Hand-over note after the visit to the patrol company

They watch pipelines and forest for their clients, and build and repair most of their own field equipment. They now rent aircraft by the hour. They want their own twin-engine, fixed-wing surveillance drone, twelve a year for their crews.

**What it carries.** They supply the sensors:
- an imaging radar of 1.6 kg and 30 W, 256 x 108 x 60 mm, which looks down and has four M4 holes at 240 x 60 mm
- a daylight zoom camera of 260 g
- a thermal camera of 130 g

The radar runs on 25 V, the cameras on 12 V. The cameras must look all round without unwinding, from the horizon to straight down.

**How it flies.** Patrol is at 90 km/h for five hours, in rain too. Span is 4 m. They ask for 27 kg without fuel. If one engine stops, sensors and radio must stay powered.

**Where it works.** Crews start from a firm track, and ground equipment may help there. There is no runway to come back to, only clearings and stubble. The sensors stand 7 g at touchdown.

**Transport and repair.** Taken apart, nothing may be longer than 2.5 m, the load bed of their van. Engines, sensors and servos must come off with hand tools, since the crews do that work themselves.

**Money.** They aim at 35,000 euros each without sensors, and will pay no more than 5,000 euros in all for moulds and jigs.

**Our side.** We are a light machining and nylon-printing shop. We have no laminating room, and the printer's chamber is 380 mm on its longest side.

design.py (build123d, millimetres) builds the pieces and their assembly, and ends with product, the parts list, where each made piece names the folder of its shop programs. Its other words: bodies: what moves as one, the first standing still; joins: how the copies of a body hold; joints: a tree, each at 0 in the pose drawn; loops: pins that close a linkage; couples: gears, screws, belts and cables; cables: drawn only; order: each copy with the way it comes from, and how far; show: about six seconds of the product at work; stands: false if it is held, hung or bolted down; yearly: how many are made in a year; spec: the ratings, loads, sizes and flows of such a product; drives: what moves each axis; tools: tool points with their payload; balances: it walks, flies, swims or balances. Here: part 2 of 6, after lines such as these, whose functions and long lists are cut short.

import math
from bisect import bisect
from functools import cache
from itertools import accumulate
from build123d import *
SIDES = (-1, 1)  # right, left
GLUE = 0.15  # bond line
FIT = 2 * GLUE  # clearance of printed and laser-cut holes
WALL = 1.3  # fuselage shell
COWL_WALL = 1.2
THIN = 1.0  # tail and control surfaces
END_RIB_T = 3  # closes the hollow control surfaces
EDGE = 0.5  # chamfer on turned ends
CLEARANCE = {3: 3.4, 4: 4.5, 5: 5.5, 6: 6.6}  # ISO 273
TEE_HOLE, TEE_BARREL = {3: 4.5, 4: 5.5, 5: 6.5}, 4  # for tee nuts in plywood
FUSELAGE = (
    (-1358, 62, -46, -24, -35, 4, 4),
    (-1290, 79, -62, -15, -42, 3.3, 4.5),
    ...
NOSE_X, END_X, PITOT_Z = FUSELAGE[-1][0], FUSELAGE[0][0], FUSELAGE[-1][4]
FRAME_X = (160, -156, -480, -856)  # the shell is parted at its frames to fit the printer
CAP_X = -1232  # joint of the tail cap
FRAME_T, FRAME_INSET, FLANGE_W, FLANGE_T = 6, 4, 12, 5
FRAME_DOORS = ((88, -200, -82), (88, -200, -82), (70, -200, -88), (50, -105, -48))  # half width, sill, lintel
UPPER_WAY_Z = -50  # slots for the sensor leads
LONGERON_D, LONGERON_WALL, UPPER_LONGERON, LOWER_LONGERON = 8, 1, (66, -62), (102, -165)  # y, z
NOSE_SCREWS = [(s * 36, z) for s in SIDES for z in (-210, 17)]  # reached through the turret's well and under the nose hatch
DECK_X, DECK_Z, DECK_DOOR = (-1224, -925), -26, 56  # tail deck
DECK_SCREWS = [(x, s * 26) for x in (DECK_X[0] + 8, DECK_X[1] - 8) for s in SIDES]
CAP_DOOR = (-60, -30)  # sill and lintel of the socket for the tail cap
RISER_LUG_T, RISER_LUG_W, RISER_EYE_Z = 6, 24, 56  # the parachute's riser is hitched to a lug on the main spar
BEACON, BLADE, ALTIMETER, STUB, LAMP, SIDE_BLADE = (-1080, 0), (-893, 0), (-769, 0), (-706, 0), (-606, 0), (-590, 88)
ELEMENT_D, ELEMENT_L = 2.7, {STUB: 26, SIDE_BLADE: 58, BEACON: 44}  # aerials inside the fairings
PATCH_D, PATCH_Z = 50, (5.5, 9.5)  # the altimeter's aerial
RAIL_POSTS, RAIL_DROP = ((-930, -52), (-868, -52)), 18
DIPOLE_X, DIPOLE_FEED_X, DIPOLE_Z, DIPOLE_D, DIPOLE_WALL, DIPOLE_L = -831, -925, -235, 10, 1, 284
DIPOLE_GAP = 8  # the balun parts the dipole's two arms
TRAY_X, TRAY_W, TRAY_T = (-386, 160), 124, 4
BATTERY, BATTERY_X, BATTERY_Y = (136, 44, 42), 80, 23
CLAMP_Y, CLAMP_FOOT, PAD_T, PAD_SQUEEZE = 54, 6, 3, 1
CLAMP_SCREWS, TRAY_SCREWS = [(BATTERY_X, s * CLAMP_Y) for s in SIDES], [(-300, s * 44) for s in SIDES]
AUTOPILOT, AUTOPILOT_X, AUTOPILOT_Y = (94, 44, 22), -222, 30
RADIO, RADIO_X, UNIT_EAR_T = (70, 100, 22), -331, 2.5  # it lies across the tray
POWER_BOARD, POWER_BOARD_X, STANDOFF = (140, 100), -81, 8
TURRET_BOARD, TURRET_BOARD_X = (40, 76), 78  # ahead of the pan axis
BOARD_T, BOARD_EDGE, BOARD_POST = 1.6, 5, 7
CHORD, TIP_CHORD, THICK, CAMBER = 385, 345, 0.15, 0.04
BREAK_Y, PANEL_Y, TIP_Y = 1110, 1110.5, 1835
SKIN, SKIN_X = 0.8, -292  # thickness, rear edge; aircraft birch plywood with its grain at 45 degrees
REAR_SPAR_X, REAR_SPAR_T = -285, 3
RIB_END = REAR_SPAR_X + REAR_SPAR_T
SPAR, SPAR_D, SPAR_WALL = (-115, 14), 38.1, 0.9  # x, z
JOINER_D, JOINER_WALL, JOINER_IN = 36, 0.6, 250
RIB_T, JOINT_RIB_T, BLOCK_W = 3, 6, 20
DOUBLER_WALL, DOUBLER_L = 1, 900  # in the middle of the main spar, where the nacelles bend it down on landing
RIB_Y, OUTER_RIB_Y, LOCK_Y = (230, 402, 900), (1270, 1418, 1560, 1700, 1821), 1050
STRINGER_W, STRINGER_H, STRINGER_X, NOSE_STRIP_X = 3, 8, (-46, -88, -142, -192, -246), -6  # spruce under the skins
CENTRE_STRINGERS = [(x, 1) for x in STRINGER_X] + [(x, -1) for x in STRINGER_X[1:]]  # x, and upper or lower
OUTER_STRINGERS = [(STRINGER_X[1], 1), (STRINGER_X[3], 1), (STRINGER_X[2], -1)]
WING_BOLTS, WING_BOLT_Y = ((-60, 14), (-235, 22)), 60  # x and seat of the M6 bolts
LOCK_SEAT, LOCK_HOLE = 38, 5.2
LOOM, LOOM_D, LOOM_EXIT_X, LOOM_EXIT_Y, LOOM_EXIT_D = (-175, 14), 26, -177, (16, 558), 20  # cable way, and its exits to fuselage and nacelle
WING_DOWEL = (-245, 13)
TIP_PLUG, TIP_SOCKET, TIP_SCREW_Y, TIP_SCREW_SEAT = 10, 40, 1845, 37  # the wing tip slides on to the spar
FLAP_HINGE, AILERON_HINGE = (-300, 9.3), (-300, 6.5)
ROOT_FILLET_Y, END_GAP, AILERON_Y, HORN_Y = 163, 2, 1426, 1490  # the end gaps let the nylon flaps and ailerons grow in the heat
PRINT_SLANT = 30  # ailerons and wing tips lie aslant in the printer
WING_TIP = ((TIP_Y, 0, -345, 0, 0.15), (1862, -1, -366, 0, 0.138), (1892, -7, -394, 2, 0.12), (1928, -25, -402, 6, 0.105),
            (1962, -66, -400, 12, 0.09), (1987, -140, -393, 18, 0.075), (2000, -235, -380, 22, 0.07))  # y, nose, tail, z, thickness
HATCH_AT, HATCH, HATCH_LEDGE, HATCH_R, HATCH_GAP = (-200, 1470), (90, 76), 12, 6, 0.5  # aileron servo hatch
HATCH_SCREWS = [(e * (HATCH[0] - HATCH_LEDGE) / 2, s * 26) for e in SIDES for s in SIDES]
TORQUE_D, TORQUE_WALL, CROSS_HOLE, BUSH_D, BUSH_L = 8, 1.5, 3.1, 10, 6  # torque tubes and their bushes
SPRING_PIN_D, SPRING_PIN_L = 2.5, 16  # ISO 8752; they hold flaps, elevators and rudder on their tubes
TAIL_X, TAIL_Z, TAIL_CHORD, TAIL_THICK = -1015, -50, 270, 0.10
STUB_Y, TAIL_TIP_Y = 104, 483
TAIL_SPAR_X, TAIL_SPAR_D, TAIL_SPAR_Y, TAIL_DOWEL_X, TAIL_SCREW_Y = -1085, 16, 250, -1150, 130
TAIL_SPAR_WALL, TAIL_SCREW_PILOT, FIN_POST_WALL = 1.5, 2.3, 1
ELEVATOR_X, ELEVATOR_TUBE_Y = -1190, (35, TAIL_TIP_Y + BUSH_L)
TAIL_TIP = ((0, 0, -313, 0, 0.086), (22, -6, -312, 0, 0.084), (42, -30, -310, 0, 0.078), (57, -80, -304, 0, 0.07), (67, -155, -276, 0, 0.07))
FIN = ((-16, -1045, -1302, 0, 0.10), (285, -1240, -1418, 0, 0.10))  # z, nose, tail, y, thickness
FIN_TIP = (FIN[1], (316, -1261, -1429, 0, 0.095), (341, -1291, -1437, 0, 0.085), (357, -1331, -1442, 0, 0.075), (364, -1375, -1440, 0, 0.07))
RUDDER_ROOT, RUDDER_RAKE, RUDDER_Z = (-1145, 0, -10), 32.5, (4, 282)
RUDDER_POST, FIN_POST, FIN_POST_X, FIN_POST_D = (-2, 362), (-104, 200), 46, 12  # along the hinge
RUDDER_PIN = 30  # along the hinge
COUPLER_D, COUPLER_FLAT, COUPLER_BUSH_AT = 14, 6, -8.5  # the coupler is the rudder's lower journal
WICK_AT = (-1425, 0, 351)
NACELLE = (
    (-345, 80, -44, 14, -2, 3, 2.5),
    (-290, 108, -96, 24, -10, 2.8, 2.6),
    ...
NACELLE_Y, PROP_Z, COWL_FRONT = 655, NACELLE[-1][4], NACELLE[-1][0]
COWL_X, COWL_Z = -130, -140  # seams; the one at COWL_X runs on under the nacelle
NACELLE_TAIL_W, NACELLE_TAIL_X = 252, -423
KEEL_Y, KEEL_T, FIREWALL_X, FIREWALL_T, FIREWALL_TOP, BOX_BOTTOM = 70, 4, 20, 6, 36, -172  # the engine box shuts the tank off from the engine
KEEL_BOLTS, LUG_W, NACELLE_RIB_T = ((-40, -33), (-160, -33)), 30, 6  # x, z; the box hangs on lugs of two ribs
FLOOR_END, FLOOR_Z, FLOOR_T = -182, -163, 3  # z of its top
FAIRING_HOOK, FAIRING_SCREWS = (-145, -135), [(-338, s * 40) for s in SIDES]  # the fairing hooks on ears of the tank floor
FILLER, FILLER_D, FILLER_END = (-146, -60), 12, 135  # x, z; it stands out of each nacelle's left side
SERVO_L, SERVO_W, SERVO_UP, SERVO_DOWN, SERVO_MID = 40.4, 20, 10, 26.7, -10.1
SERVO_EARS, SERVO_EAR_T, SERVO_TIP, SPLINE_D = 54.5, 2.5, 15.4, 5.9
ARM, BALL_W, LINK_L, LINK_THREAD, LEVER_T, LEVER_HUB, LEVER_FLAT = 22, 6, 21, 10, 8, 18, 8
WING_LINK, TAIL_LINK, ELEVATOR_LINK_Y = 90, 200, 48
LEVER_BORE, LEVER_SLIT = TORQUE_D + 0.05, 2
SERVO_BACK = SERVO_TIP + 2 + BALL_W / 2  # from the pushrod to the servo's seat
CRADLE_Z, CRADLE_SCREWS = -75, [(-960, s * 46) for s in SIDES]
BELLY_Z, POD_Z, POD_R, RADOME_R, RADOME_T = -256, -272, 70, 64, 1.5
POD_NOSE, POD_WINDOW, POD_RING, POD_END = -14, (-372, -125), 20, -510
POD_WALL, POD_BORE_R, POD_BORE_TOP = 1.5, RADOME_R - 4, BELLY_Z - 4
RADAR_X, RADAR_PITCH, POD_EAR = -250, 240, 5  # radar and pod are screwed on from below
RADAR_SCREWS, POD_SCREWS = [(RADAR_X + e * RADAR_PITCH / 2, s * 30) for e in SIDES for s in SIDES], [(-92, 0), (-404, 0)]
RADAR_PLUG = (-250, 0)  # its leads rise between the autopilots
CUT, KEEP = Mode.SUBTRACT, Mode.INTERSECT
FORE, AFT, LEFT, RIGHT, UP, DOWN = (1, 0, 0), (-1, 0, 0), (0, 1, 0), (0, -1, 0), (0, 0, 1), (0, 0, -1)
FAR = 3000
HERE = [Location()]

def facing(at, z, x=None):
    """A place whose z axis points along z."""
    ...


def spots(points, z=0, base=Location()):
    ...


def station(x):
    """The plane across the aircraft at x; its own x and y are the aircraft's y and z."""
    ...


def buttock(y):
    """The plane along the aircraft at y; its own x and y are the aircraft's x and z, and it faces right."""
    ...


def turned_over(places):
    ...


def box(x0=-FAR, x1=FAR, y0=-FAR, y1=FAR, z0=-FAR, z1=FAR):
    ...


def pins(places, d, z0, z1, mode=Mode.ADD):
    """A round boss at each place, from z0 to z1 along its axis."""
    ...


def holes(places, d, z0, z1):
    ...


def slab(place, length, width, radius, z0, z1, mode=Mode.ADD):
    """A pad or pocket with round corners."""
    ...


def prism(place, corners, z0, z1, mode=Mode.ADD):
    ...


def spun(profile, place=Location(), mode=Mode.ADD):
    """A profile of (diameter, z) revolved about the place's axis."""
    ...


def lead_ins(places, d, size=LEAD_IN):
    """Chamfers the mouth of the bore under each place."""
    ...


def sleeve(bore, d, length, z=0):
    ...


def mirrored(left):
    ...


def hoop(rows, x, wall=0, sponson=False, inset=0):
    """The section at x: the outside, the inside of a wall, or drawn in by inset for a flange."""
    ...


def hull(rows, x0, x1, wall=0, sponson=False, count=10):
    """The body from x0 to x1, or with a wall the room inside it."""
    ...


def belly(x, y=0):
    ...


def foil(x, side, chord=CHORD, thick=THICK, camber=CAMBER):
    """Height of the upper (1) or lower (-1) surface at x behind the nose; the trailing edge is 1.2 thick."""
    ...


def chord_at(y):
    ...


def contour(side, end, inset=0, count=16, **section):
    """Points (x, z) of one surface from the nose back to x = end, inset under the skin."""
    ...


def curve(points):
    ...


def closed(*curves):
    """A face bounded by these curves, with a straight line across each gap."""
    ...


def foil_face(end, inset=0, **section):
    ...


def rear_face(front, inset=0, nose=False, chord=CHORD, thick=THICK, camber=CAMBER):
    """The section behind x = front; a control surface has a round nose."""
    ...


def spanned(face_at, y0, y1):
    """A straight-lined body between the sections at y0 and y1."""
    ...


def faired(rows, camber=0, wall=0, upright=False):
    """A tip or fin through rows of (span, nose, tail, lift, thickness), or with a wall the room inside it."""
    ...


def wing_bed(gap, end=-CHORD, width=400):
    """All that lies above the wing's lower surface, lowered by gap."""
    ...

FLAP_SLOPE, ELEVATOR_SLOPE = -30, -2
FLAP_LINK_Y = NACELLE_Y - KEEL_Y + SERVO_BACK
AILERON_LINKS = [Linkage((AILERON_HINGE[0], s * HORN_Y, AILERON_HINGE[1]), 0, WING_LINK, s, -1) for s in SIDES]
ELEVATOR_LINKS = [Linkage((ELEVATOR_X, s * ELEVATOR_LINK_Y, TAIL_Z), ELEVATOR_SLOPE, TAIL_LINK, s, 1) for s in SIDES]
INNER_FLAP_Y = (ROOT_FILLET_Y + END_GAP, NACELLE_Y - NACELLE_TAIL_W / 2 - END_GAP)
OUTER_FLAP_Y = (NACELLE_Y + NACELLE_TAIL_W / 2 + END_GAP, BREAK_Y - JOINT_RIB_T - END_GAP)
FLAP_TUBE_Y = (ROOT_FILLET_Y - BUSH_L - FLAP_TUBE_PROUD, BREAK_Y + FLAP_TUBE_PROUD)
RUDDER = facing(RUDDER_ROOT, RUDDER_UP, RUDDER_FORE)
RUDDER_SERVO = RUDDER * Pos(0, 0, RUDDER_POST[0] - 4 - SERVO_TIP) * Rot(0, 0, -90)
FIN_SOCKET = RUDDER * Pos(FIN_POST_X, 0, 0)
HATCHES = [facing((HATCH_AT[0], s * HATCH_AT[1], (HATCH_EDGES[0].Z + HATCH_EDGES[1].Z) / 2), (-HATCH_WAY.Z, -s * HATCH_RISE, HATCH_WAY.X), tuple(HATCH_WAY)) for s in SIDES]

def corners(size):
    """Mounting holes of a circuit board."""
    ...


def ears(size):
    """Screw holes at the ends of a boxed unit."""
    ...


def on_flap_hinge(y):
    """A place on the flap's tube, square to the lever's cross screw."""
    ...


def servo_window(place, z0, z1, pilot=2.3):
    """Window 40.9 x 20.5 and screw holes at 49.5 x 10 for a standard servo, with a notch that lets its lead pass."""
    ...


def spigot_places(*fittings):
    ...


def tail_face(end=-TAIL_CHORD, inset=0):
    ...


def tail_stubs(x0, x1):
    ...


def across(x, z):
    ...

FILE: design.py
def make_tail_deck():
    screws = spots(DECK_SCREWS, DECK_Z)
    with BuildPart() as deck:
        add(hull(FUSELAGE, CAP_X, FRAME_X[3]))
        add(box(DECK_X[0] + 0.4, DECK_X[1] - 0.4, z0=DECK_Z), mode=KEEP)
        with BuildPart(mode=CUT):
            add(hull(FUSELAGE, CAP_X + FLANGE_T, FRAME_X[3] - FLANGE_T, WALL))
            add(box(DECK_X[0] + 15, DECK_X[1] - 15, z0=DECK_Z - 1), mode=KEEP)
            add([box(y0=s * DECK_DOOR, y1=s * FAR, z1=DECK_Z + 1.5) for s in SIDES], mode=CUT)
            prism(Location(), [(-1158, -22), (-1116, -22), (-1038, -8), (-1038, 8), (-1116, 22), (-1116, 41), (-1158, 41)], -40, 0, CUT)  # fin seat
        add(Pos(0, 0, -GLUE) * faired(FIN, wall=-GLUE, upright=True) & (RUDDER * box(x0=8)), mode=CUT)
        slab(RUDDER_SERVO * Pos(SERVO_MID, 0), SERVO_EARS + 4, SERVO_W + 3, 2, SERVO_EAR_T, SERVO_EAR_T + 7)
        slab(RUDDER_SERVO * Pos(SERVO_MID, 0), SERVO_EARS + 1, SERVO_W + 1, 1, -20, SERVO_EAR_T, CUT)
        servo_window(RUDDER_SERVO, 0, SERVO_UP + 0.3)
        slab(RUDDER_SERVO * Pos(-3, 0), 22, 14.5, 5, 0, SERVO_UP + 2, CUT)
        holes([RUDDER], COUPLER_D + 0.8, -12, 20)
        holes([RUDDER], COUPLER_D + 2 + FIT, COUPLER_BUSH_AT, 20)  # the bush is bonded in, lined up on a mandrel
        holes([FIN_SOCKET], FIN_POST_D + FIT, -60, 0)
        holes(screws, 3.9, -1, 5)
        holes(screws, 7.6, 4, 30)
    return deck.part


def make_tail_cap():
    sill, lintel = CAP_DOOR
    socket = station(CAP_X) * Pos(0, (sill + lintel) / 2)
    with BuildPart() as cap:
        add(hull(FUSELAGE, END_X, CAP_X, count=6))
        add(tail_stubs(END_X, CAP_X))
        add(hull(FUSELAGE, END_X + 2, CAP_X - 2, WALL, count=6), mode=CUT)
        slab(socket * Pos(0, 0.15), 2 * DECK_DOOR - 0.5, lintel - sill - 0.3, 6.2, 0, 22)
        slab(socket * Pos(0, -3), 2 * DECK_DOOR - 5, lintel - sill - 11, 5, -3, 23, CUT)
        holes(spots(DECK_SCREWS[:2], lintel), 2.8, -10, 1)
    return cap.part


def frame(k):
    half, sill, lintel = FRAME_DOORS[k]
    with BuildPart() as plate:
        extrude(station(FRAME_X[k]).inverse() * Face(hoop(FUSELAGE, FRAME_X[k], inset=FRAME_INSET + GLUE)), amount=FRAME_T, dir=UP)
        slab(Pos(0, (sill + lintel) / 2), 2 * half, lintel - sill, 8, 0, FRAME_T, CUT)
        if k < 2:  # the tray's screw heads pass here
            slab(Pos(0, sill), 102, 5, 2, 0, FRAME_T, CUT)
        if k < 3:
            slab(Pos(0, UPPER_WAY_Z), 84, 36, 16, 0, FRAME_T, CUT)
        if k in (1, 2):
            for s in SIDES:
                slab(Pos(s * 44, sill - 24), 72, 18, 8, 0, FRAME_T, CUT)
        if k == 1:
            add(box(y0=foil(FRAME_X[k] + FRAME_T / 2, -1) - 0.5), mode=CUT)
        pairs = (UPPER_LONGERON, LOWER_LONGERON) if k < 3 else (UPPER_LONGERON,)
        holes(spots([(s * y, z) for y, z in pairs for s in SIDES]), LONGERON_D + FIT, 0, FRAME_T)
        if k == 0:
            holes(spots(NOSE_SCREWS), CLEARANCE[4], 0, FRAME_T)
    return plate.part


def make_nose_frame():
    return frame(0)


def make_wing_frame():
    return frame(1)


def make_rear_frame():
    return frame(2)


def make_tail_frame():
    return frame(3)


def make_upper_longeron():
    return sleeve(LONGERON_D - 2 * LONGERON_WALL, LONGERON_D, FRAME_X[0] - FRAME_X[3] + FRAME_T)


def make_lower_longeron():
    return sleeve(LONGERON_D - 2 * LONGERON_WALL, LONGERON_D, FRAME_X[0] - FRAME_X[2] + FRAME_T)


UNIT_SCREWS = [(AUTOPILOT_X + x, s * AUTOPILOT_Y) for s in SIDES for x, _ in ears(AUTOPILOT)] + [(RADIO_X, y) for y, _ in ears(RADIO)]
STANDOFFS = [(POWER_BOARD_X + x, y) for x, y in corners(POWER_BOARD)]


def make_equipment_tray():
    with BuildPart() as tray:
        slab(Pos(sum(TRAY_X) / 2, 0), TRAY_X[1] - TRAY_X[0], TRAY_W, 6, 0, TRAY_T)
        for x, length, width in ((BATTERY_X, 104, 56), (POWER_BOARD_X, 116, 70), (AUTOPILOT_X, 88, 60), (RADIO_X, 76, 52)):
            slab(Pos(x, 0), length, width, 12, 0, TRAY_T, CUT)
        holes(spots(STANDOFFS), CLEARANCE[3], 0, TRAY_T)
        holes(spots(UNIT_SCREWS), TEE_HOLE[3], 0, TRAY_T)
        holes(spots(TRAY_SCREWS + CLAMP_SCREWS), CLEARANCE[4], 0, TRAY_T)
    return tray.part


def make_battery_clamp():
    length, high = BATTERY[0], BATTERY[2] + PAD_T - PAD_SQUEEZE
    half = BATTERY_Y + BATTERY[1] / 2 + 0.5
    with BuildPart() as clamp:
        add(box(-12, 12, -half - 2.5, half + 2.5, 0, high + 2.5))
        add(box(-8, 8, -CLAMP_Y - 5, CLAMP_Y + 5, 0, CLAMP_FOOT))
        add(box(-length / 2 - 3, length / 2 + 3, -10, 10, high - 12, high + 2.5))
        add(box(-length / 2 - 0.5, length / 2 + 0.5, -half, half, -1, high), mode=CUT)
        add(box(-40, 40, -0.8, 0.8, high - 12, high))  # parts the packs
        holes(spots([(0, s * CLAMP_Y) for s in SIDES]), CLEARANCE[4], 0, CLAMP_FOOT)
    return clamp.part


def circuit_board(size):
    with BuildPart() as board:
        add(box(-size[0] / 2, size[0] / 2, -size[1] / 2, size[1] / 2, 0, BOARD_T))
        holes(spots(corners(size)), 3.2, 0, BOARD_T)
    return board.part


def make_power_board():
    return circuit_board(POWER_BOARD)


def make_turret_board():
    return circuit_board(TURRET_BOARD)


# ---------------------------------------------------------------- belly fittings and pod

def trim_to_belly(at, reach):
    add(Pos(0, 0, -GLUE) * hull(FUSELAGE, at[0] - reach, at[0] + reach, count=6), mode=CUT)


def seat_on_belly(at, reach, bore=5):
    """Trims a fitting to the belly and gives it a hollow spigot."""
    trim_to_belly(at, reach)
    pins(spigot_places(at), 10, -2.5, 6)
    holes(spigot_places(at), bore, -5, 7)


def on_belly(at):
    """A place on the belly whose axis points outward."""
    x, y = at
    rise = belly(x + 0.5, y) - belly(x - 0.5, y)
    return facing((x, y, belly(x, y)), (rise, 0, -1), (1, 0, rise))


def make_aerial_blade():
    rod = facing((DIPOLE_FEED_X, 0, DIPOLE_Z), FORE)
    with BuildPart() as blade:
        add(faired(((DIPOLE_Z + 2, -899, -951, 0, 0.16), (-90, -848, -936, 0, 0.17)), upright=True))
        spun([(0, -34), (12.4, -34), (14, -28), (14, 28), (12.4, 34), (0, 34)], rod)
        seat_on_belly(BLADE, 70)
        holes([rod], DIPOLE_D + FIT, -35, 35)
        root = Vector(*BLADE, belly(*BLADE))
        holes([facing(rod.position, tuple(root - rod.position), LEFT)], 4.4, 0, (root - rod.position).length - 2)  # feeder's way
    return blade.part


def make_aerial_rod():
    """The long arm of a dipole that is fed at a third of its length."""
    return sleeve(DIPOLE_D - 2 * DIPOLE_WALL, DIPOLE_D, DIPOLE_L - (DIPOLE_X - DIPOLE_FEED_X) - DIPOLE_GAP / 2)


def make_aerial_stub():
    return sleeve(DIPOLE_D - 2 * DIPOLE_WALL, DIPOLE_D, DIPOLE_X - DIPOLE_FEED_X - DIPOLE_GAP / 2)


def make_aerial_balun():
    """A contact plug at each end is bonded into the bare bore of an arm with silver-filled epoxy."""
    with BuildPart() as balun:
        pins(HERE, DIPOLE_D, -DIPOLE_GAP / 2, DIPOLE_GAP / 2)
        pins(HERE, DIPOLE_D - 2 * DIPOLE_WALL - FIT, -14, 14)
    return balun.part


def aerial_element(at):
    """Hangs in its fairing from the top of the spigot."""
    with BuildPart() as element:
        spun([(0, -ELEMENT_L[at]), (ELEMENT_D, -ELEMENT_L[at]), (ELEMENT_D, 6), (6, 6), (6, 9), (0, 9)])
    return element.part


def make_altimeter_element():
    with BuildPart() as element:
        pins(HERE, PATCH_D, *PATCH_Z)
        pins(HERE, 10, -6, PATCH_Z[0])  # its socket locates the dish on the belly
    return element.part


def make_beacon_mast():
    x, z = BEACON[0] + 5, -116
    with BuildPart() as mast:
        spun([(0, -3), (46, -3), (44, 3), (24, 12), (13, 24), (12, 38), (0, 38)], on_belly(BEACON))
        spun([(0, -38), (5, -37), (14, -18), (19, 4), (19, 22), (14, 32), (6, 37), (0, 38)], facing((x, 0, z), FORE, DOWN))
        add(faired(((-170, x + 8, x - 8, 0, 0.2), (z - 3, x + 26, x - 4, 0, 0.2)), upright=True))
        seat_on_belly(BEACON, 50, bore=ELEMENT_D + FIT)
        holes(spigot_places(BEACON), ELEMENT_D + FIT, -ELEMENT_L[BEACON] - 0.5, 0)
    return mast.part


def make_altimeter_dish():
    place = on_belly(ALTIMETER) * Rot(0, 0, 90)
    with BuildPart() as dish:
        spun([(0, -3), (92, -3), (92, 4), (84, 9), (26, 15), (20, 21), (0, 22)], place)
        spun([(0, -4), (78, -4), (78, 7), (PATCH_D + FIT, 7), (PATCH_D + FIT, PATCH_Z[1]), (PATCH_D - 8, PATCH_Z[1]), (22, 13), (0, 13)], place, CUT)
        trim_to_belly(ALTIMETER, 70)
    return dish.part


def stub_aerial(at, root, tip, drop):
    """Fairs a sleeve dipole, which needs no ground plane."""
    x, y = at
    z = belly(x, y)
    with BuildPart() as aerial:
        add(faired(((z - drop, x - 4 + tip / 2, x - 4 - tip / 2, y, 0.25), (z + 14, x + 0.42 * root, x - 0.58 * root, y, 15 / root)), upright=True))
        seat_on_belly(at, 50, bore=ELEMENT_D + FIT)
        holes(spigot_places(at), ELEMENT_D + FIT, -ELEMENT_L[at] - 0.5, 0)
    return aerial.part


def make_video_aerial():
    return stub_aerial(STUB, 36, 14, 34)


def make_control_aerial():
    return stub_aerial(SIDE_BLADE, 62, 20, 68)


def teardrop(inset):
    """The belly lamp's lens, about its long axis."""
    with BuildPart() as drop:
        with BuildSketch():
            with BuildLine():
                tail, nose = (-80 + 5 * inset, 0), (48 - inset, 0)
                Polyline(nose, tail, (tail[0], 3))
                Spline((tail[0], 3), (-35, 17 - inset), (20, 27 - inset), tangents=((1, 0.35), (1, 0)))
                EllipticalCenterArc((20, 0), 28 - inset, 27 - inset, start_angle=0, arc_size=90)
            make_face()
        revolve(axis=Axis.X)
    return Pos(0, 0, 5) * Rot(-90, 0, 0) * drop.part


def make_lamp_lens():
    """Left unpainted, and thin enough to glow as a diffuser."""
    with BuildPart() as lens:
        add(teardrop(0))
        add(teardrop(COWL_WALL), mode=CUT)
        add(box(z1=0), mode=CUT)
    return lens.part


def make_lamp_plinth():
    with BuildPart() as plinth:
        slab(on_belly(LAMP) * Pos(-8, 0), 136, 70, 10, -4, 5)
        seat_on_belly(LAMP, 100)
        holes(spigot_places(LAMP), 5, -9, 0)
    return plinth.part


def make_belly_lamp():
    with BuildPart() as lamp:
        spun([(0, 0), (26, 0), (26, 8), (20, 16), (0, 16)])
    return lamp.part


def make_rail_post():
    with BuildPart() as post:
        spun([(0, 6), (6, 6), (6, -2), (9, -2), (12, -RAIL_DROP), (9, -RAIL_DROP - 5), (0, -RAIL_DROP - 6)])
        holes([facing((0, 0, -RAIL_DROP), tuple(RAIL_WAY), LEFT)], RAIL_D + FIT, -8, 8)
        holes(HERE, 3, -RAIL_DROP, 6)  # feeder's way
    return post.part


RAIL_ENDS = [Vector(x, y, belly(x, y) - RAIL_DROP) for x, y in RAIL_POSTS]
RAIL_WAY = (RAIL_ENDS[0] - RAIL_ENDS[1]).normalized()
RAIL_D, RAIL_RUN, RAIL_BEND, RAIL_TURN, RAIL_TAIL = 4, 104, 24, 70, 30


def make_rail_aerial():
    with BuildPart() as rail:
        with BuildLine(Plane.XZ) as path:
            run = Line((0, 0), (0, RAIL_RUN))
            bend = JernArc(run @ 1, run % 1, RAIL_BEND, -RAIL_TURN)
            PolarLine(bend @ 1, RAIL_TAIL, 90 - RAIL_TURN)
        with BuildSketch():
            Circle(RAIL_D / 2)
        sweep(path=path.line)
    return rail.part


POD_AXIS = facing((0, 0, POD_Z), FORE, UP)
POD_JOINT = POD_WINDOW[0] - POD_RING
RADOME_X = (POD_WINDOW[0] - POD_RING / 2, POD_WINDOW[1] + POD_RING / 2)
RADOME_LEG = BELLY_Z - POD_Z - 1


def trough(radius, x0, x1, top, mode=Mode.ADD):
    """A half round under the pod's axis, with straight sides up to top."""
    with BuildSketch(Plane(station(x0) * Pos(0, POD_Z))) as section:
        with BuildLine():
            ThreePointArc((-radius, 0), (0, -radius), (radius, 0))
            Polyline((radius, 0), (radius, top - POD_Z), (-radius, top - POD_Z), (-radius, 0))
        make_face()
    extrude(section.sketch, amount=x1 - x0, dir=FORE, mode=mode)


def dome(radius, length, place):
    """Half an ellipsoid standing on the place."""
    with BuildPart() as part:
        with BuildSketch(Plane.XZ):
            Ellipse(radius, length)
            Rectangle(radius, length, align=(Align.MIN, Align.MIN), mode=KEEP)
        revolve(axis=Axis.Z)
    return place * part.part


def make_pod_cradle():
    front = POD_WINDOW[1] + POD_RING
    screws = spots(POD_SCREWS[:1], BELLY_Z)
    with BuildPart() as cradle:
        trough(POD_R, POD_JOINT, front, BELLY_Z)
        add(dome(RADOME_R, POD_NOSE - front, POD_AXIS * Pos(0, 0, front)))
        add(box(z0=BELLY_Z - 0.05), mode=CUT)
        with BuildPart(mode=CUT):
            add(dome(RADOME_R - POD_WALL, POD_NOSE - front - POD_WALL, POD_AXIS * Pos(0, 0, front)))
            add(box(z0=BELLY_Z - POD_WALL), mode=CUT)
            holes(screws, 11, -100, 0)
        trough(RADOME_R + GLUE, RADOME_X[0] - 0.3, RADOME_X[1] + 0.3, BELLY_Z, CUT)
        add(box(*POD_WINDOW, z1=BELLY_Z - 13), mode=CUT)
        trough(POD_BORE_R, POD_JOINT, front + 1, POD_BORE_TOP, CUT)
        holes(screws, CLEARANCE[4], -POD_EAR, 0)
        holes(screws, 7.8, -100, -POD_EAR)
    return cradle.part


def pod_cone(inset):
    with BuildPart() as cone:
        with BuildSketch(Plane.XZ):
            with BuildLine():
                top, tip = POD_JOINT - inset, POD_END + 2 * inset
                Spline((POD_R - 2 - inset, top), (56 - inset, -438), (28 - inset, -488), (4, tip))
                Polyline((4, tip), (0, tip), (0, top), (POD_R - 2 - inset, top))
            make_face()
        revolve(axis=Axis.Z)
    return POD_AXIS * cone.part


def make_pod_tail():
    screws = spots(POD_SCREWS[1:], BELLY_Z)
    with BuildPart() as tail:
        add(pod_cone(0))
        add(Pos(0, 0, -0.4) * hull(FUSELAGE, FRAME_X[2], FRAME_X[1], 0, True, 10), mode=CUT)
        add(Pos(0, 0, -1.2) * hull(FUSELAGE, POD_END - 10, FRAME_X[2] + 1, count=4), mode=CUT)
        with BuildPart(mode=CUT):
            add(pod_cone(POD_WALL))
            add(box(z0=BELLY_Z - 2), mode=CUT)
            holes(screws, 11, -100, 0)
        pins(screws, 10, -1, -0.05)
        trough(POD_BORE_R - GLUE, POD_JOINT, POD_JOINT + 8, POD_BORE_TOP - GLUE)
        trough(POD_BORE_R - 2, POD_JOINT - 3, POD_JOINT + 9, POD_BORE_TOP - 2, CUT)
        holes(screws, CLEARANCE[4], -POD_EAR, 1)
        holes(screws, 7.8, -100, -POD_EAR)
    return tail.part


def make_radome():
    with BuildPart() as radome:
        trough(RADOME_R, *RADOME_X, POD_Z + RADOME_LEG)
        trough(RADOME_R - RADOME_T, *RADOME_X, POD_Z + RADOME_LEG, CUT)
    return radome.part


def make_radar():
    with BuildPart() as radar:
        trough(54, POD_WINDOW[0] + 12, POD_WINDOW[1] - 15, BELLY_Z - 0.05)
        add(box(z1=POD_Z - 44), mode=CUT)  # aerial face
        pins(spots([RADAR_PLUG], BELLY_Z), 14, -1, 12)
        slab(Pos(RADAR_X, 0, BELLY_Z), RADAR_PITCH + 16, 76, 6, -POD_EAR, -0.05)
        holes(spots(RADAR_SCREWS, BELLY_Z), CLEARANCE[4], -POD_EAR, 0)
    return radar.part


# ---------------------------------------------------------------- wing

def skin_face(side, y):
    outside, inside = (contour(side, SKIN_X, inset, chord=chord_at(y)) for inset in (0, SKIN))
    return closed(curve(outside), curve(inside[::-1]))


def rib_face(y, end=RIB_END):
    return foil_face(end, SKIN + GLUE, chord=chord_at(y))


def inside_skin(x, side, y=0):
    return contour(side, x, SKIN + GLUE, chord=chord_at(y))[-1][1]


def skin_slope(x, side, chord=CHORD):
    return math.degrees(math.atan(foil(x + 0.5, side, chord) - foil(x - 0.5, side, chord)))


def stringer_seat(x, side, y=0):
    """The middle of a stringer in the rib at y; it keeps its share of the chord."""
    x *= chord_at(y) / CHORD
    return Pos(x, inside_skin(x, side, y)) * Rot(0, 0, skin_slope(x, side, chord_at(y))) * Pos(0, -side * STRINGER_H / 2)


def stringer_notches(stringers, y, gap):
    half = STRINGER_W / 2 + gap
    return [stringer_seat(x, side, y) * box(-half, half, -side * (STRINGER_H / 2 + gap), side * STRINGER_H) for x, side in stringers]


BOLT_SPOTS = [(x, s * WING_BOLT_Y) for x, _ in WING_BOLTS for s in SIDES]
UPPER_SKIN_HOLES = [(p, 13) for p in BOLT_SPOTS + [(SPAR[0], s * LOCK_Y) for s in SIDES]]
LOWER_SKIN_HOLES = [(p, 7) for p in BOLT_SPOTS] + [((LOOM_EXIT_X, s * y), LOOM_EXIT_D) for s in SIDES for y in LOOM_EXIT_Y]
NACELLE_RIB_Y = [NACELLE_Y + s * (KEEL_Y + KEEL_T + NACELLE_RIB_T / 2) for s in SIDES]
UPPER_SKIN_SLOTS = [((SPAR[0], 0), RISER_LUG_W + 1, RISER_LUG_T + 1)]  # lugs pass here, sealed with a fillet of epoxy
LOWER_SKIN_SLOTS = [((x, s * y), LUG_W + 1, NACELLE_RIB_T + 1) for s in SIDES for y in NACELLE_RIB_Y for x, _ in KEEL_BOLTS]


def centre_skin(side, drilled, slots):
    with BuildPart() as skin:
        extrude(buttock(-BREAK_Y) * skin_face(side, 0), amount=2 * BREAK_Y, dir=LEFT)
        for at, d in drilled:
            holes(spots([at]), d, -50, 50)
        add([Pos(*at) * box(-length / 2, length / 2, -width / 2, width / 2, -50, 60) for at, length, width in slots], mode=CUT)
    return skin.part


def make_centre_upper_skin():
    return centre_skin(1, UPPER_SKIN_HOLES, UPPER_SKIN_SLOTS)


def make_centre_lower_skin():
    return centre_skin(-1, LOWER_SKIN_HOLES, LOWER_SKIN_SLOTS)


def make_outer_upper_skin_left():
    with BuildPart() as skin:
        add(spanned(lambda y: skin_face(1, y), PANEL_Y, TIP_Y))
    return skin.part


def make_outer_lower_skin_left():
    with BuildPart() as skin:
        add(spanned(lambda y: skin_face(-1, y), PANEL_Y, TIP_Y))
        slab(Pos(*HATCH_AT), HATCH[0] + 2 * HATCH_GAP, HATCH[1] + 2 * HATCH_GAP, HATCH_R, -30, 10, CUT)
    return skin.part


def make_outer_upper_skin_right():
    return mirrored(make_outer_upper_skin_left())


def make_outer_lower_skin_right():
    return mirrored(make_outer_lower_skin_left())


def rib(y, thickness, spar_d, stringers=(), end=RIB_END, lightened=True):
    """A rib in the flat, with its spar hole, its cable way, and notches for stringers and nose strip."""
    with BuildPart() as plate:
        extrude(rib_face(y, end), amount=thickness, dir=UP)
        holes(spots([SPAR]), spar_d + FIT, 0, thickness)
        holes(spots([LOOM]), LOOM_D, 0, thickness)
        if lightened:
            holes(spots([(-30, 4), (-216, 13)]), 22, 0, thickness)
            holes(spots([(-64, 9)]), 30, 0, thickness)
        if stringers:
            add([box(x0=NOSE_STRIP_X - GLUE), *stringer_notches(stringers, y, GLUE)], mode=CUT)
    return plate.part


def make_centre_rib():
    return rib(0, RIB_T, SPAR_D, CENTRE_STRINGERS)


def make_nacelle_rib():
    """Its lugs pass through the lower skin, and carry a keel's bolts into the spar."""
    with BuildPart() as plate:
        add(rib(0, NACELLE_RIB_T, SPAR_D, CENTRE_STRINGERS, lightened=False))
        holes(spots([(-216, 13)]), 22, 0, NACELLE_RIB_T)
        pins(spots(KEEL_BOLTS), LUG_W, 0, NACELLE_RIB_T)
        add([box(x - LUG_W / 2, x + LUG_W / 2, z, -5, 0, NACELLE_RIB_T) for x, z in KEEL_BOLTS])
        holes(spots(KEEL_BOLTS), CLEARANCE[5], 0, NACELLE_RIB_T)
    return plate.part


def stringer(length):
    with BuildPart() as strip:
        Box(STRINGER_W, STRINGER_H, length, align=(Align.CENTER, Align.CENTER, Align.MIN))
    return strip.part


def nose_strip_outline(y):
    """Eight corners inside the nose of the skins, which both lap on to it."""
    halves = [[contour(side, NOSE_STRIP_X + 1, SKIN + GLUE, 6, chord=chord_at(y))[k] for k in (1, 4, 6)] for side in (1, -1)]
    upper, lower = ([*half, (NOSE_STRIP_X, half[-1][1])] for half in halves)
    return [(round(x, 2), round(z, 2)) for x, z in upper + lower[::-1]]


def nose_strip(y, length):
    with BuildPart() as strip:
        prism(Location(), nose_strip_outline(y), 0, length)
    return strip.part


CENTRE_STRIP_Y, OUTER_STRIP_Y = BREAK_Y - JOINT_RIB_T, (PANEL_Y + JOINT_RIB_T + 0.5, OUTER_RIB_Y[-1] + RIB_T)


def make_centre_stringer():
    return stringer(2 * CENTRE_STRIP_Y)


def make_outer_stringer():
    return stringer(OUTER_STRIP_Y[1] - OUTER_STRIP_Y[0])


def make_centre_nose_strip():
    return nose_strip(0, 2 * CENTRE_STRIP_Y)


def make_outer_nose_strip():
    return nose_strip(TIP_Y, OUTER_STRIP_Y[1] - OUTER_STRIP_Y[0])


def make_joint_rib():
    with BuildPart() as plate:
        add(rib(0, JOINT_RIB_T, SPAR_D, end=15 - CHORD))
        holes(spots([WING_DOWEL]), 8 + FIT, 0, JOINT_RIB_T)
        holes(spots([FLAP_HINGE]), BUSH_D, 0, JOINT_RIB_T)
    return plate.part


def make_root_rib():
    with BuildPart() as plate:
        add(rib(PANEL_Y + JOINT_RIB_T, JOINT_RIB_T, JOINER_D, end=15 - CHORD))
        holes(spots([WING_DOWEL]), 8 + FIT, 0, JOINT_RIB_T)
        holes(spots([FLAP_HINGE]), 16, 0, JOINT_RIB_T)  # clears the flange of the flap's end bush
    return plate.part


def make_outer_rib_a():
    return rib(OUTER_RIB_Y[0] + RIB_T, RIB_T, JOINER_D, OUTER_STRINGERS)


def make_outer_rib_b():
    return rib(OUTER_RIB_Y[1] + RIB_T, RIB_T, JOINER_D, OUTER_STRINGERS)


def make_outer_rib_c():
    return rib(OUTER_RIB_Y[2] + RIB_T, RIB_T, JOINER_D, OUTER_STRINGERS)


def make_outer_rib_d():
    return rib(OUTER_RIB_Y[3] + RIB_T, RIB_T, JOINER_D, OUTER_STRINGERS)


def make_outer_rib_e():
    return rib(OUTER_RIB_Y[4] + RIB_T, RIB_T, JOINER_D, OUTER_STRINGERS)


def make_bolt_rib():
    """Carries the wing bolts into the spar."""
    bolts = [facing((x, seat, BLOCK_W / 2), LEFT) for x, seat in WING_BOLTS]
    with BuildPart() as block:
        add(rib(0, BLOCK_W, SPAR_D, CENTRE_STRINGERS, lightened=False))
        holes(spots([(-28, 4), (-210, 13), (-263, 12)]), 20, 0, BLOCK_W)
        with BuildPart(mode=CUT):  # pockets on both sides of a web
            for z in (0, BLOCK_W - 8):
                extrude(Pos(0, 0, z) * foil_face(RIB_END + 2.5, 3.5), amount=8, dir=UP)
            holes(spots([SPAR]), SPAR_D + 8, 0, BLOCK_W)
            add([box(x - 9, x + 9) for x, _ in WING_BOLTS], mode=CUT)
            add([box(x0=NOSE_STRIP_X - 2.5), *stringer_notches(CENTRE_STRINGERS, 0, 1.6)], mode=CUT)
        holes(bolts, CLEARANCE[6], -50, 1)
        holes(bolts, 12.6, -1.6, 50)
    return block.part


def make_lock_collar():
    """Its screw pins the outer panel's joiner in the spar."""
    screw = [facing((SPAR[0], LOCK_SEAT, BLOCK_W / 2), LEFT)]
    with BuildPart() as collar:
        add(rib(0, BLOCK_W, SPAR_D, lightened=False))
        add(box(SPAR[0] - 24, SPAR[0] + 24), mode=KEEP)
        holes(screw, 5.3, -30, 1)
        holes(screw, 6, -60, -30)
        holes(screw, 11, 0, 20)
    return collar.part


def make_main_spar():
    with BuildPart() as spar:
        add(sleeve(SPAR_D - 2 * SPAR_WALL, SPAR_D, 2 * BREAK_Y, -BREAK_Y))
        holes([facing((0, 0, s * LOCK_Y), LEFT) for s in SIDES], LOCK_HOLE, -SPAR_D, SPAR_D)
    return spar.part


def make_spar_doubler():
    return sleeve(JOINER_D - 2 * DOUBLER_WALL, JOINER_D, DOUBLER_L, -DOUBLER_L / 2)


def make_riser_lug():
    """Rings the main spar over the centre of gravity."""
    eye = RISER_EYE_Z - SPAR[1]
    with BuildPart() as lug:
        with BuildSketch():
            Circle(SPAR_D / 2 + 6)
            with Locations((0, eye / 2)):
                SlotCenterToCenter(eye, RISER_LUG_W, rotation=90)
        extrude(amount=RISER_LUG_T)
        holes(HERE, SPAR_D + FIT, 0, RISER_LUG_T)
        holes(spots([(0, eye)]), 12, 0, RISER_LUG_T)
    return lug.part


def make_spar_nose():
    """Leads the outer spar into the main spar."""
    spigot = JOINER_D - 2 * JOINER_WALL - FIT
    with BuildPart() as nose:
        spun([(spigot - 3, 8), (spigot, 8), (spigot, 0), (JOINER_D - 0.1, 0), (JOINER_D - 8, -12), (JOINER_D - 11, -12), (spigot - 3, 0)])
    return nose.part


JOINER_Y = BREAK_Y - JOINER_IN


def make_outer_spar():
    with BuildPart() as spar:
        add(sleeve(JOINER_D - 2 * JOINER_WALL, JOINER_D, TIP_Y + TIP_SOCKET - JOINER_Y))
        holes([facing((0, 0, LOCK_Y - JOINER_Y), LEFT)], LOCK_HOLE, -SPAR_D, SPAR_D)
        holes([facing((0, 0, TIP_SCREW_Y - JOINER_Y), LEFT)], CLEARANCE[3], -SPAR_D, SPAR_D)
    return spar.part


def rear_spar(y0, y1):
    with BuildPart() as web:
        prism(Location(), [(y, inside_skin(REAR_SPAR_X, s, y)) for y, s in ((y0, -1), (y1, -1), (y1, 1), (y0, 1))], 0, REAR_SPAR_T)
    return web.part


def make_centre_rear_spar():
    return rear_spar(JOINT_RIB_T - BREAK_Y, BREAK_Y - JOINT_RIB_T)


def make_outer_rear_spar():
    return rear_spar(PANEL_Y + JOINT_RIB_T, TIP_Y)


def tongue(y0, y1):
    """The front of a fixed trailing edge, which goes between the skins and on to the rear spar."""
    outline = lambda y: [(x, inside_skin(x, s, y)) for x, s in ((REAR_SPAR_X, -1), (REAR_SPAR_X, 1), (SKIN_X - 2, 1), (SKIN_X - 2, -1))]
    return spanned(lambda y: Face(Wire.make_polygon(outline(y))), y0, y1)

def bush_seats(half):
    ends = [facing((FLAP_HINGE[0], s * half, FLAP_HINGE[1]), (0, s, 0)) for s in SIDES]
    holes(ends, TORQUE_D + 0.8, -12, 1)
    holes(ends, BUSH_D, -BUSH_L, 1)
    holes(across(-325, 6), 8, -half, half)  # lets the powder out


def make_root_fillet():
    with BuildPart() as edge:
        add(spanned(lambda y: rear_face(SKIN_X - 0.4), -ROOT_FILLET_Y, ROOT_FILLET_Y))
        add(tongue(-ROOT_FILLET_Y, ROOT_FILLET_Y))
        add(spanned(lambda y: rear_face(SKIN_X - 3, THIN), 8 - ROOT_FILLET_Y, ROOT_FILLET_Y - 8), mode=CUT)
        add(box(SKIN_X - 4, REAR_SPAR_X - 1.5, 8 - ROOT_FILLET_Y, ROOT_FILLET_Y - 8, -2, 21.5), mode=CUT)
        bush_seats(ROOT_FILLET_Y)
    return edge.part


def make_nacelle_tail():
    half, front = NACELLE_TAIL_W / 2, SKIN_X - 0.4
    top, floor = foil(front, 1), foil(front, -1)
    lever_y = KEEL_Y - SERVO_BACK + (BALL_W + LEVER_T) / 2
    with BuildPart() as tail:
        prism(buttock(0), [(front, floor), (front, top), (NACELLE_TAIL_X, floor + 2), (NACELLE_TAIL_X, floor)], -half, half)
        add(tongue(-half, half))
        with BuildPart(mode=CUT):
            prism(buttock(0), [(REAR_SPAR_X - 1.5, -2), (REAR_SPAR_X - 1.5, 21.5), (front - 3, 21.5), (front - 4, top - 1.8), (NACELLE_TAIL_X + 12, floor + 3.2),
                               (NACELLE_TAIL_X + 12, floor + THIN), (front - 4, floor + THIN), (front - 3, -2)], END_RIB_T - half, half - END_RIB_T)
            add([box(FLAP_HINGE[0] - 10, 0, s * (half - 8), s * half) for s in SIDES], mode=CUT)
        pins(spots(FAIRING_SCREWS, floor), 8.5, 0.5, 8)
        holes(spots(FAIRING_SCREWS, floor), 4, -1, 8)
        bush_seats(half)
        for s in SIDES:  # way for the flap lever, and for its cross screw
            add(box(-326, REAR_SPAR_X - 3, s * (lever_y - 18), s * (lever_y + 7), -10, 0), mode=CUT)
            holes([on_flap_hinge(s * lever_y) * Rot(0, -90, 0)], 6.5, 0, 40)
    return tail.part


def control_surface(length, hinge, middle, **section):
    """A hollow surface of even section, which sits on its torque tube at three ribs."""
    with BuildPart() as surface:
        add(spanned(lambda y: rear_face(hinge[0], 0, True, **section), -length / 2, length / 2))
        add([spanned(lambda y: rear_face(hinge[0], THIN, True, **section), *ys) for ys in ((END_RIB_T - length / 2, -middle / 2), (middle / 2, length / 2 - END_RIB_T))], mode=CUT)
        pins([buttock(y) * Pos(*hinge) for y in (15 - length / 2, 0, length / 2 - 15)], TORQUE_D + 4, -14, 14)
        holes(across(*hinge), TORQUE_D + FIT, -length, length)
        lead_ins([facing((hinge[0], s * y, hinge[1]), (0, s, 0)) for s in SIDES for y in (length / 2, 14, 29 - length / 2)], TORQUE_D + FIT)
        holes(across(hinge[0] - 24, 0.75 * hinge[1]), 10, -length, length)  # lets the powder out
    return surface.part


def flap(y0, y1):
    with BuildPart() as surface:
        add(control_surface(y1 - y0, FLAP_HINGE, 8))
        holes([on_flap_hinge(0)], SPRING_PIN_D, -30, 30)
    return surface.part


def make_inner_flap():
    return flap(*INNER_FLAP_Y)


def make_outer_flap():
    return flap(*OUTER_FLAP_Y)


def torque_tube(length, lever, spring_pins=()):
    with BuildPart() as tube:
        add(sleeve(TORQUE_D - 2 * TORQUE_WALL, TORQUE_D, length))
        chamfer(tube.edges().filter_by(GeomType.CIRCLE).group_by(SortBy.RADIUS)[-1], EDGE)
        holes([facing((0, 0, lever), FORE)], CROSS_HOLE, -TORQUE_D, TORQUE_D)
        for place in spring_pins:
            holes([place], SPRING_PIN_D, -TORQUE_D, 0)
    return tube.part


FLAP_LEVER_AT = FLAP_LINK_Y - (BALL_W + LEVER_T) / 2 - FLAP_TUBE_Y[0]
ELEVATOR_LEVER_AT = ELEVATOR_LINK_Y - (BALL_W + LEVER_T) / 2 - ELEVATOR_TUBE_Y[0]
RUDDER_SCREW_AT = 8
FLAP_PINS = [facing((0, TORQUE_D / 2, sum(span) / 2 - FLAP_TUBE_Y[0]), LEFT) for span in (INNER_FLAP_Y, OUTER_FLAP_Y)]
ELEVATOR_Y = (STUB_Y + TAIL_TIP_Y) / 2
ELEVATOR_PINS = [facing((0, TORQUE_D / 2, ELEVATOR_Y - ELEVATOR_TUBE_Y[0]), LEFT)]
RUDDER_PINS = [facing((TORQUE_D / 2, 0, RUDDER_PIN - RUDDER_POST[0]), FORE)]


def make_flap_tube():
    return torque_tube(FLAP_TUBE_Y[1] - FLAP_TUBE_Y[0], FLAP_LEVER_AT, FLAP_PINS)


def make_lever():
    """Its cross screw passes through the tube and draws the slit hub tight on it."""
    with BuildPart() as lever:
        with BuildSketch():
            Circle(LEVER_HUB / 2)
            with Locations((0, ARM / 2)):
                SlotCenterToCenter(ARM, 9, rotation=90)
            with Locations((0, -LEVER_HUB / 2)):
                Rectangle(LEVER_SLIT, LEVER_HUB, mode=CUT)
            with Locations((-LEVER_FLAT, 0)):
                Rectangle(2, LEVER_HUB, align=(Align.MAX, Align.CENTER), mode=CUT)
        extrude(amount=LEVER_T)
        holes(HERE, LEVER_BORE, 0, LEVER_T)
        lead_ins([Pos(0, 0, LEVER_T), Rot(180, 0, 0)], LEVER_BORE, EDGE)
        holes(spots([(0, ARM)]), 3, 0, LEVER_T)
        holes([facing((0, 0, LEVER_T / 2), FORE)], 3, 0, LEVER_HUB)
        holes([facing((0, 0, LEVER_T / 2), AFT)], CROSS_HOLE, 0, LEVER_HUB)
    return lever.part


def make_fixed_edge_left():
    y0, y1 = PANEL_Y + JOINT_RIB_T, AILERON_Y - END_GAP
    with BuildPart() as edge:
        add(spanned(lambda y: rear_face(SKIN_X - 0.4, chord=chord_at(y)), y0, y1))
        add(tongue(y0, y1))
        add(spanned(lambda y: rear_face(SKIN_X - 3, THIN, chord=chord_at(y)), y0 - 1, y1 - 12), mode=CUT)
        add(box(SKIN_X - 4, REAR_SPAR_X - 1.5, y0 - 1, y1 - 12, -1.2, 18), mode=CUT)
        holes([buttock(y1) * Pos(*AILERON_HINGE)], 4 + FIT, -1, 14)
    return edge.part


def make_fixed_edge_right():
    return mirrored(make_fixed_edge_left())


AILERON_END = TIP_Y - END_GAP
AILERON_BEDS = [Pos(AILERON_HINGE[0], s * AILERON_Y, 0) * Rot(-s * PRINT_SLANT, 0, 0) for s in SIDES]
WING_TIP_BEDS = [Pos(0, s * TIP_Y, 0) * Rot(0, PRINT_SLANT, 0) for s in SIDES]


def make_aileron_left():
    x, z = AILERON_HINGE
    horn = buttock(HORN_Y - BALL_W / 2)
    with BuildPart() as level:
        add(spanned(lambda y: rear_face(x, 0, True, chord_at(y)), AILERON_Y, AILERON_END))
        add([spanned(lambda y: rear_face(x, THIN, True, chord_at(y)), *ys) for ys in ((AILERON_Y + 14, HORN_Y - 11), (HORN_Y - 1, AILERON_END - 14))], mode=CUT)
        prism(horn, [(x + 4, z), (x + 4, z - ARM), (x - 3, z - ARM - 3), (x - 36, 1)], 0, 6)
        pins([horn * Pos(x, z - ARM)], 9.6, 0, 6)
        holes([horn * Pos(x, z - ARM)], 4, 0, 6)
        holes([buttock(y) * Pos(x, z) for y in (AILERON_Y, AILERON_END)], 4 + FIT, -12, 12)
        holes(across(x - 13, 5), 5, -TIP_Y, -BREAK_Y)  # lets the powder out
    with BuildPart() as aileron:
        add(AILERON_BEDS[1].inverse() * level.part)
    return aileron.part


def make_aileron_right():
    return mirrored(make_aileron_left())


def make_wing_tip_left():
    """One screw pins it on the spar; with the tip off, the aileron comes out."""
    socket, screw = [buttock(TIP_Y) * Pos(*SPAR)], [Pos(SPAR[0], TIP_SCREW_Y, TIP_SCREW_SEAT)]
    with BuildPart() as level:
        add(faired(WING_TIP, CAMBER))
        with BuildPart(mode=CUT):
            add(faired(WING_TIP, CAMBER, COWL_WALL))
            prism(Location(), [(-5, TIP_Y + 2), (-14, 1892), (-72, 1958), (-150, 1980), (-420, 1980), (-420, TIP_Y + 2)], -50, 80, KEEP)
            add(box(AILERON_HINGE[0] - 8, AILERON_HINGE[0] + 8, y1=TIP_Y + 15), mode=CUT)
            holes(socket, JOINER_D + 4, -TIP_SOCKET, 0)
            add(box(SPAR[0] - 5, SPAR[0] + 5, y1=TIP_Y + TIP_SOCKET), mode=CUT)
        add(spanned(rib_face, TIP_Y - TIP_PLUG, TIP_Y))
        for x0, x1 in ((-12, SPAR[0] + 22), (SPAR[0] - 22, RIB_END + 4)):
            add(spanned(lambda y: foil_face(RIB_END, 3.5, chord=TIP_CHORD), TIP_Y - TIP_PLUG - 1, TIP_Y + 3) & box(x0, x1), mode=CUT)
        holes(socket, JOINER_D + FIT, -TIP_SOCKET - 1, TIP_PLUG + 1)
        holes(screw, 4, -8, 0)
        holes(screw, 6.4, 0, 10)
        holes([buttock(TIP_Y) * Pos(*AILERON_HINGE)], 4 + FIT, -12, 1)
    with BuildPart() as tip:
        add(WING_TIP_BEDS[1].inverse() * level.part)
    return tip.part


def make_wing_tip_right():
    return mirrored(make_wing_tip_left())


def make_hatch_doubler():
    with BuildPart() as doubler:
        slab(Location(), HATCH[0] + 24, HATCH[1] + 20, 6, 0, 2.5)
        slab(Location(), HATCH[0] - 2 * HATCH_LEDGE, HATCH[1] - 8, 3, 0, 2.5, CUT)
        pins(spots(HATCH_SCREWS), 7.5, 0, 8)
        holes(spots(HATCH_SCREWS), 2.3, 0, 8)
    return doubler.part


HATCH_T = SKIN + 0.2


def make_servo_hatch_left():
    link, seat = AILERON_LINKS[1], HATCHES[1]
    with BuildPart() as hatch:
        slab(link.servo * Pos(SERVO_MID, -4), SERVO_EARS + 4, SERVO_W + 15, 2, -6, 0)
        add(seat * box(z1=HATCH_T / 2), mode=CUT)
        slab(seat, *HATCH, HATCH_R - HATCH_GAP, 0, HATCH_T)
        servo_window(link.servo, -7, 1)
        slab(Pos(link.arm.position.X, HORN_Y - 2), 34, 14, 3, -20, 0, CUT)
        holes(spots(HATCH_SCREWS, base=seat), 3.2, -1, 2)
    return hatch.part


def make_servo_hatch_right():
    return mirrored(make_servo_hatch_left())


# ---------------------------------------------------------------- tail

TAIL_SPAN = TAIL_TIP_Y - STUB_Y
TAIL_SLEEVES = ((TAIL_SPAR_X - TAIL_X, TAIL_SPAR_D), (TAIL_DOWEL_X - TAIL_X, 6))
TAIL_HINGE = (ELEVATOR_X - TAIL_X, 0)
TAIL_SCREW_SEAT = 11


def make_tailplane():
    """The same piece serves either side, turned over."""
    screw = Pos(TAIL_SLEEVES[0][0], TAIL_SCREW_Y - STUB_Y)
    with BuildPart() as plane:
        add(spanned(lambda y: tail_face(TAIL_HINGE[0] + 7.5), 0, TAIL_SPAN))
        with BuildPart(mode=CUT):
            add(spanned(lambda y: tail_face(TAIL_HINGE[0] + 14, THIN), -1, TAIL_SPAN - 2))
            for x, d in TAIL_SLEEVES:
                holes(across(x, 0), d + 2.6, -FAR, FAR)
                add(box(x - THIN / 2, x + THIN / 2), mode=CUT)
            holes([screw], 11, -20, 20)
        holes(across(*TAIL_HINGE), 24.8, -FAR, FAR)  # cove
        for x, d in TAIL_SLEEVES:
            holes(across(x, 0), d + FIT, -FAR, FAR)
        holes([screw], 3.2, -20, 20)
        holes([screw, *turned_over([screw])], 6.4, TAIL_SCREW_SEAT, 20)
    return plane.part


def make_tailplane_tip():
    with BuildPart() as tip:
        add(faired(TAIL_TIP))
        with BuildPart(mode=CUT):
            add(faired(TAIL_TIP[:4], wall=THIN))
            prism(Location(), [(-6, 2), (-14, 22), (-40, 40), (-85, 52), (-280, 52), (-280, 2)], -20, 20, KEEP)
            add(box(TAIL_HINGE[0] - 9, TAIL_HINGE[0] + 9, y1=BUSH_L + 3), mode=CUT)
        for x, d in TAIL_SLEEVES:
            pins(across(x, 0), d, 0, 14)
        holes(across(TAIL_SLEEVES[0][0], 0), 12, -4, 15)  # lets the powder out
        holes(across(*TAIL_HINGE), BUSH_D, -BUSH_L, 1)
        holes(across(*TAIL_HINGE), TORQUE_D + 0.8, -BUSH_L - 0.5, 1)
    return tip.part


ELEVATOR_PIN = Pos(TAIL_HINGE[0], 0, 0) * Rot(0, -ELEVATOR_SLOPE, 0)


def make_elevator():
    with BuildPart() as surface:
        add(control_surface(TAIL_SPAN - 2, TAIL_HINGE, 8, chord=TAIL_CHORD, thick=TAIL_THICK, camber=0))
        holes([ELEVATOR_PIN], SPRING_PIN_D, -30, 30)
    return surface.part


def make_elevator_tube():
    return torque_tube(ELEVATOR_TUBE_Y[1] - ELEVATOR_TUBE_Y[0], ELEVATOR_LEVER_AT, ELEVATOR_PINS)


def make_tail_spar():
    with BuildPart() as spar:
        add(sleeve(TAIL_SPAR_D - 2 * TAIL_SPAR_WALL, TAIL_SPAR_D, 2 * TAIL_SPAR_Y, -TAIL_SPAR_Y))
        holes([facing((0, 0, s * TAIL_SCREW_Y), LEFT) for s in SIDES], TAIL_SCREW_PILOT, 0, TAIL_SPAR_D)
    return spar.part


def make_servo_cradle():
    """Holds both elevator servos."""
    y = ELEVATOR_LINK_Y - SERVO_BACK
    x = (ELEVATOR_LINKS[0].servo * Pos(SERVO_MID, 0)).position.X
    with BuildPart() as cradle:
        add(box(x - 31, x + 31, -y, y, CRADLE_Z, CRADLE_Z + 32))
        add(box(y0=6 - y, y1=y - 6, z0=CRADLE_Z + 3), mode=CUT)
        slab(Pos(CRADLE_SCREWS[0][0], 0, CRADLE_Z), 14, 2 * CRADLE_SCREWS[1][1] + 12, 5, 0, 3)
        for link in ELEVATOR_LINKS:
            servo_window(link.servo, -7, 0)
        holes(spots(CRADLE_SCREWS, CRADLE_Z), 3.9, 0, 3)
    return cradle.part


def make_fin():
    with BuildPart() as fin:
        add(faired(FIN, upright=True))
        add(RUDDER * box(x0=8.5), mode=KEEP)
        add(RUDDER * box(x1=12, z1=-8), mode=CUT)  # clears the rudder servo's seat
        with BuildPart(mode=CUT):
            add(faired(FIN, wall=THIN, upright=True))
            add(RUDDER * box(x0=10), mode=KEEP)
            add(box(z0=FIN[0][0] + 6, z1=FIN[1][0] - 14), mode=KEEP)
            holes([FIN_SOCKET], FIN_POST_D + 3, -60, FIN_POST[1])
            add(FIN_SOCKET * box(-THIN / 2, THIN / 2, z1=FIN_POST[1]), mode=CUT)
        holes([FIN_SOCKET], FIN_POST_D + FIT, -60, FIN_POST[1] + 1)
        holes(spots(FIN_PEGS, FIN[1][0]), 8 + FIT, -16, 1)
    return fin.part


FIN_PEGS = ((-1268, 0), (-1296, 0))


def make_fin_tip():
    wick = [facing(WICK_AT, AFT)]
    with BuildPart() as tip:
        add(faired(FIN_TIP, upright=True))
        with BuildPart(mode=CUT):
            add(faired(FIN_TIP[:3], wall=THIN, upright=True))
            prism(buttock(0), [(-1250, 288), (-1296, 336), (-1410, 336), (-1395, 288), (-1350, 288), (-1350, 306), (-1327, 306), (-1316, 288)], -20, 20, KEEP)
        pins(spots(FIN_PEGS, FIN[1][0]), 8, -12, 0)
        holes(spots(FIN_PEGS, FIN[1][0]), 4.5, -13, 6)  # lets the powder out
        holes([RUDDER], BUSH_D, RUDDER_POST[1] - 25, RUDDER_POST[1])
        holes([RUDDER], TORQUE_D + 0.8, RUDDER_POST[1] - 1, RUDDER_POST[1] + 0.5)
        spun([(0, -22), (2, -22), (7.5, -6), (7.5, 18), (0, 18)], wick[0])
        holes(wick, 4 + FIT, 0, 19)
    return tip.part


def make_rudder():
    with BuildPart() as rudder:
        add(faired(FIN, upright=True))
        add(box(z0=RUDDER_Z[0], z1=RUDDER_Z[1]), mode=KEEP)
        prism(RUDDER, [(7, -3), (7, 3), (-2, 16), (-300, 16), (-300, -16), (-2, -16)], -50, 500, KEEP)  # bevelled nose
        with BuildPart(mode=CUT):
            add(faired(FIN, wall=THIN, upright=True))
            add(RUDDER * box(x1=-5.5), mode=KEEP)
            add(box(z0=RUDDER_Z[0] + 2, z1=RUDDER_Z[1] - 2), mode=KEEP)
        holes([RUDDER], TORQUE_D + FIT, -20, 400)
        holes([RUDDER * facing((0, 0, RUDDER_PIN), LEFT)], SPRING_PIN_D, -20, 20)
        holes([RUDDER * Pos(-20, 0)], 6, -20, 400)  # lets the powder out
    return rudder.part


def make_rudder_post():
    return torque_tube(RUDDER_POST[1] - RUDDER_POST[0], RUDDER_SCREW_AT, RUDDER_PINS)


def make_fin_post():
    return sleeve(FIN_POST_D - 2 * FIN_POST_WALL, FIN_POST_D, FIN_POST[1] - FIN_POST[0])


def make_static_wick():
    with BuildPart() as wick:
        spun([(0, 0), (4, 0), (4, 60), (1.5, 135), (0, 135)])
    return wick.part


# ---------------------------------------------------------------- nacelle

FAIRING_TOP = foil(SKIN_X - 0.4, -1)


def make_nacelle_fairing():
    """Open at its tail, where the cooling air leaves."""
    with BuildPart() as fairing:
        add(hull(NACELLE, NACELLE[0][0], COWL_X - 0.3, count=12))
        add(wing_bed(GLUE, SKIN_X), mode=CUT)
        with BuildPart(mode=CUT):
            add(hull(NACELLE, NACELLE[0][0] - 1, COWL_X - 3, COWL_WALL, count=12))
            add(wing_bed(2, SKIN_X), mode=CUT)
            add([box(*FAIRING_HOOK, s * (KEEL_Y + KEEL_T + 2), s * FAR, FLOOR_Z + GLUE, FLOOR_Z + 5) for s in SIDES], mode=CUT)  # ledges
        plan = [(-280, 30), (-327, 30), (-327, 72), (-290, 94), (-200, 112), (COWL_X + 5, 114)]
        prism(Location(), plan + [(x, -y) for x, y in reversed(plan)], -20, 0, CUT)  # leaves a flange under the wing
        prism(buttock(0), [(-346, -12), (-322, -76), (-346, -76)], -120, 120, CUT)  # the outlet's lip is raked
        extrude(Pos(1, 0, 0) * Face(hoop(NACELLE, COWL_X, inset=9)), amount=5, dir=AFT, mode=CUT)
        pins(spots(FAIRING_SCREWS, FAIRING_TOP), 10, -3, 0)
        holes(spots(FAIRING_SCREWS, FAIRING_TOP), CLEARANCE[3], -4, 1)
        holes(across(*FILLER), FILLER_D + 7, -FILLER_END, 0)
    return fairing.part
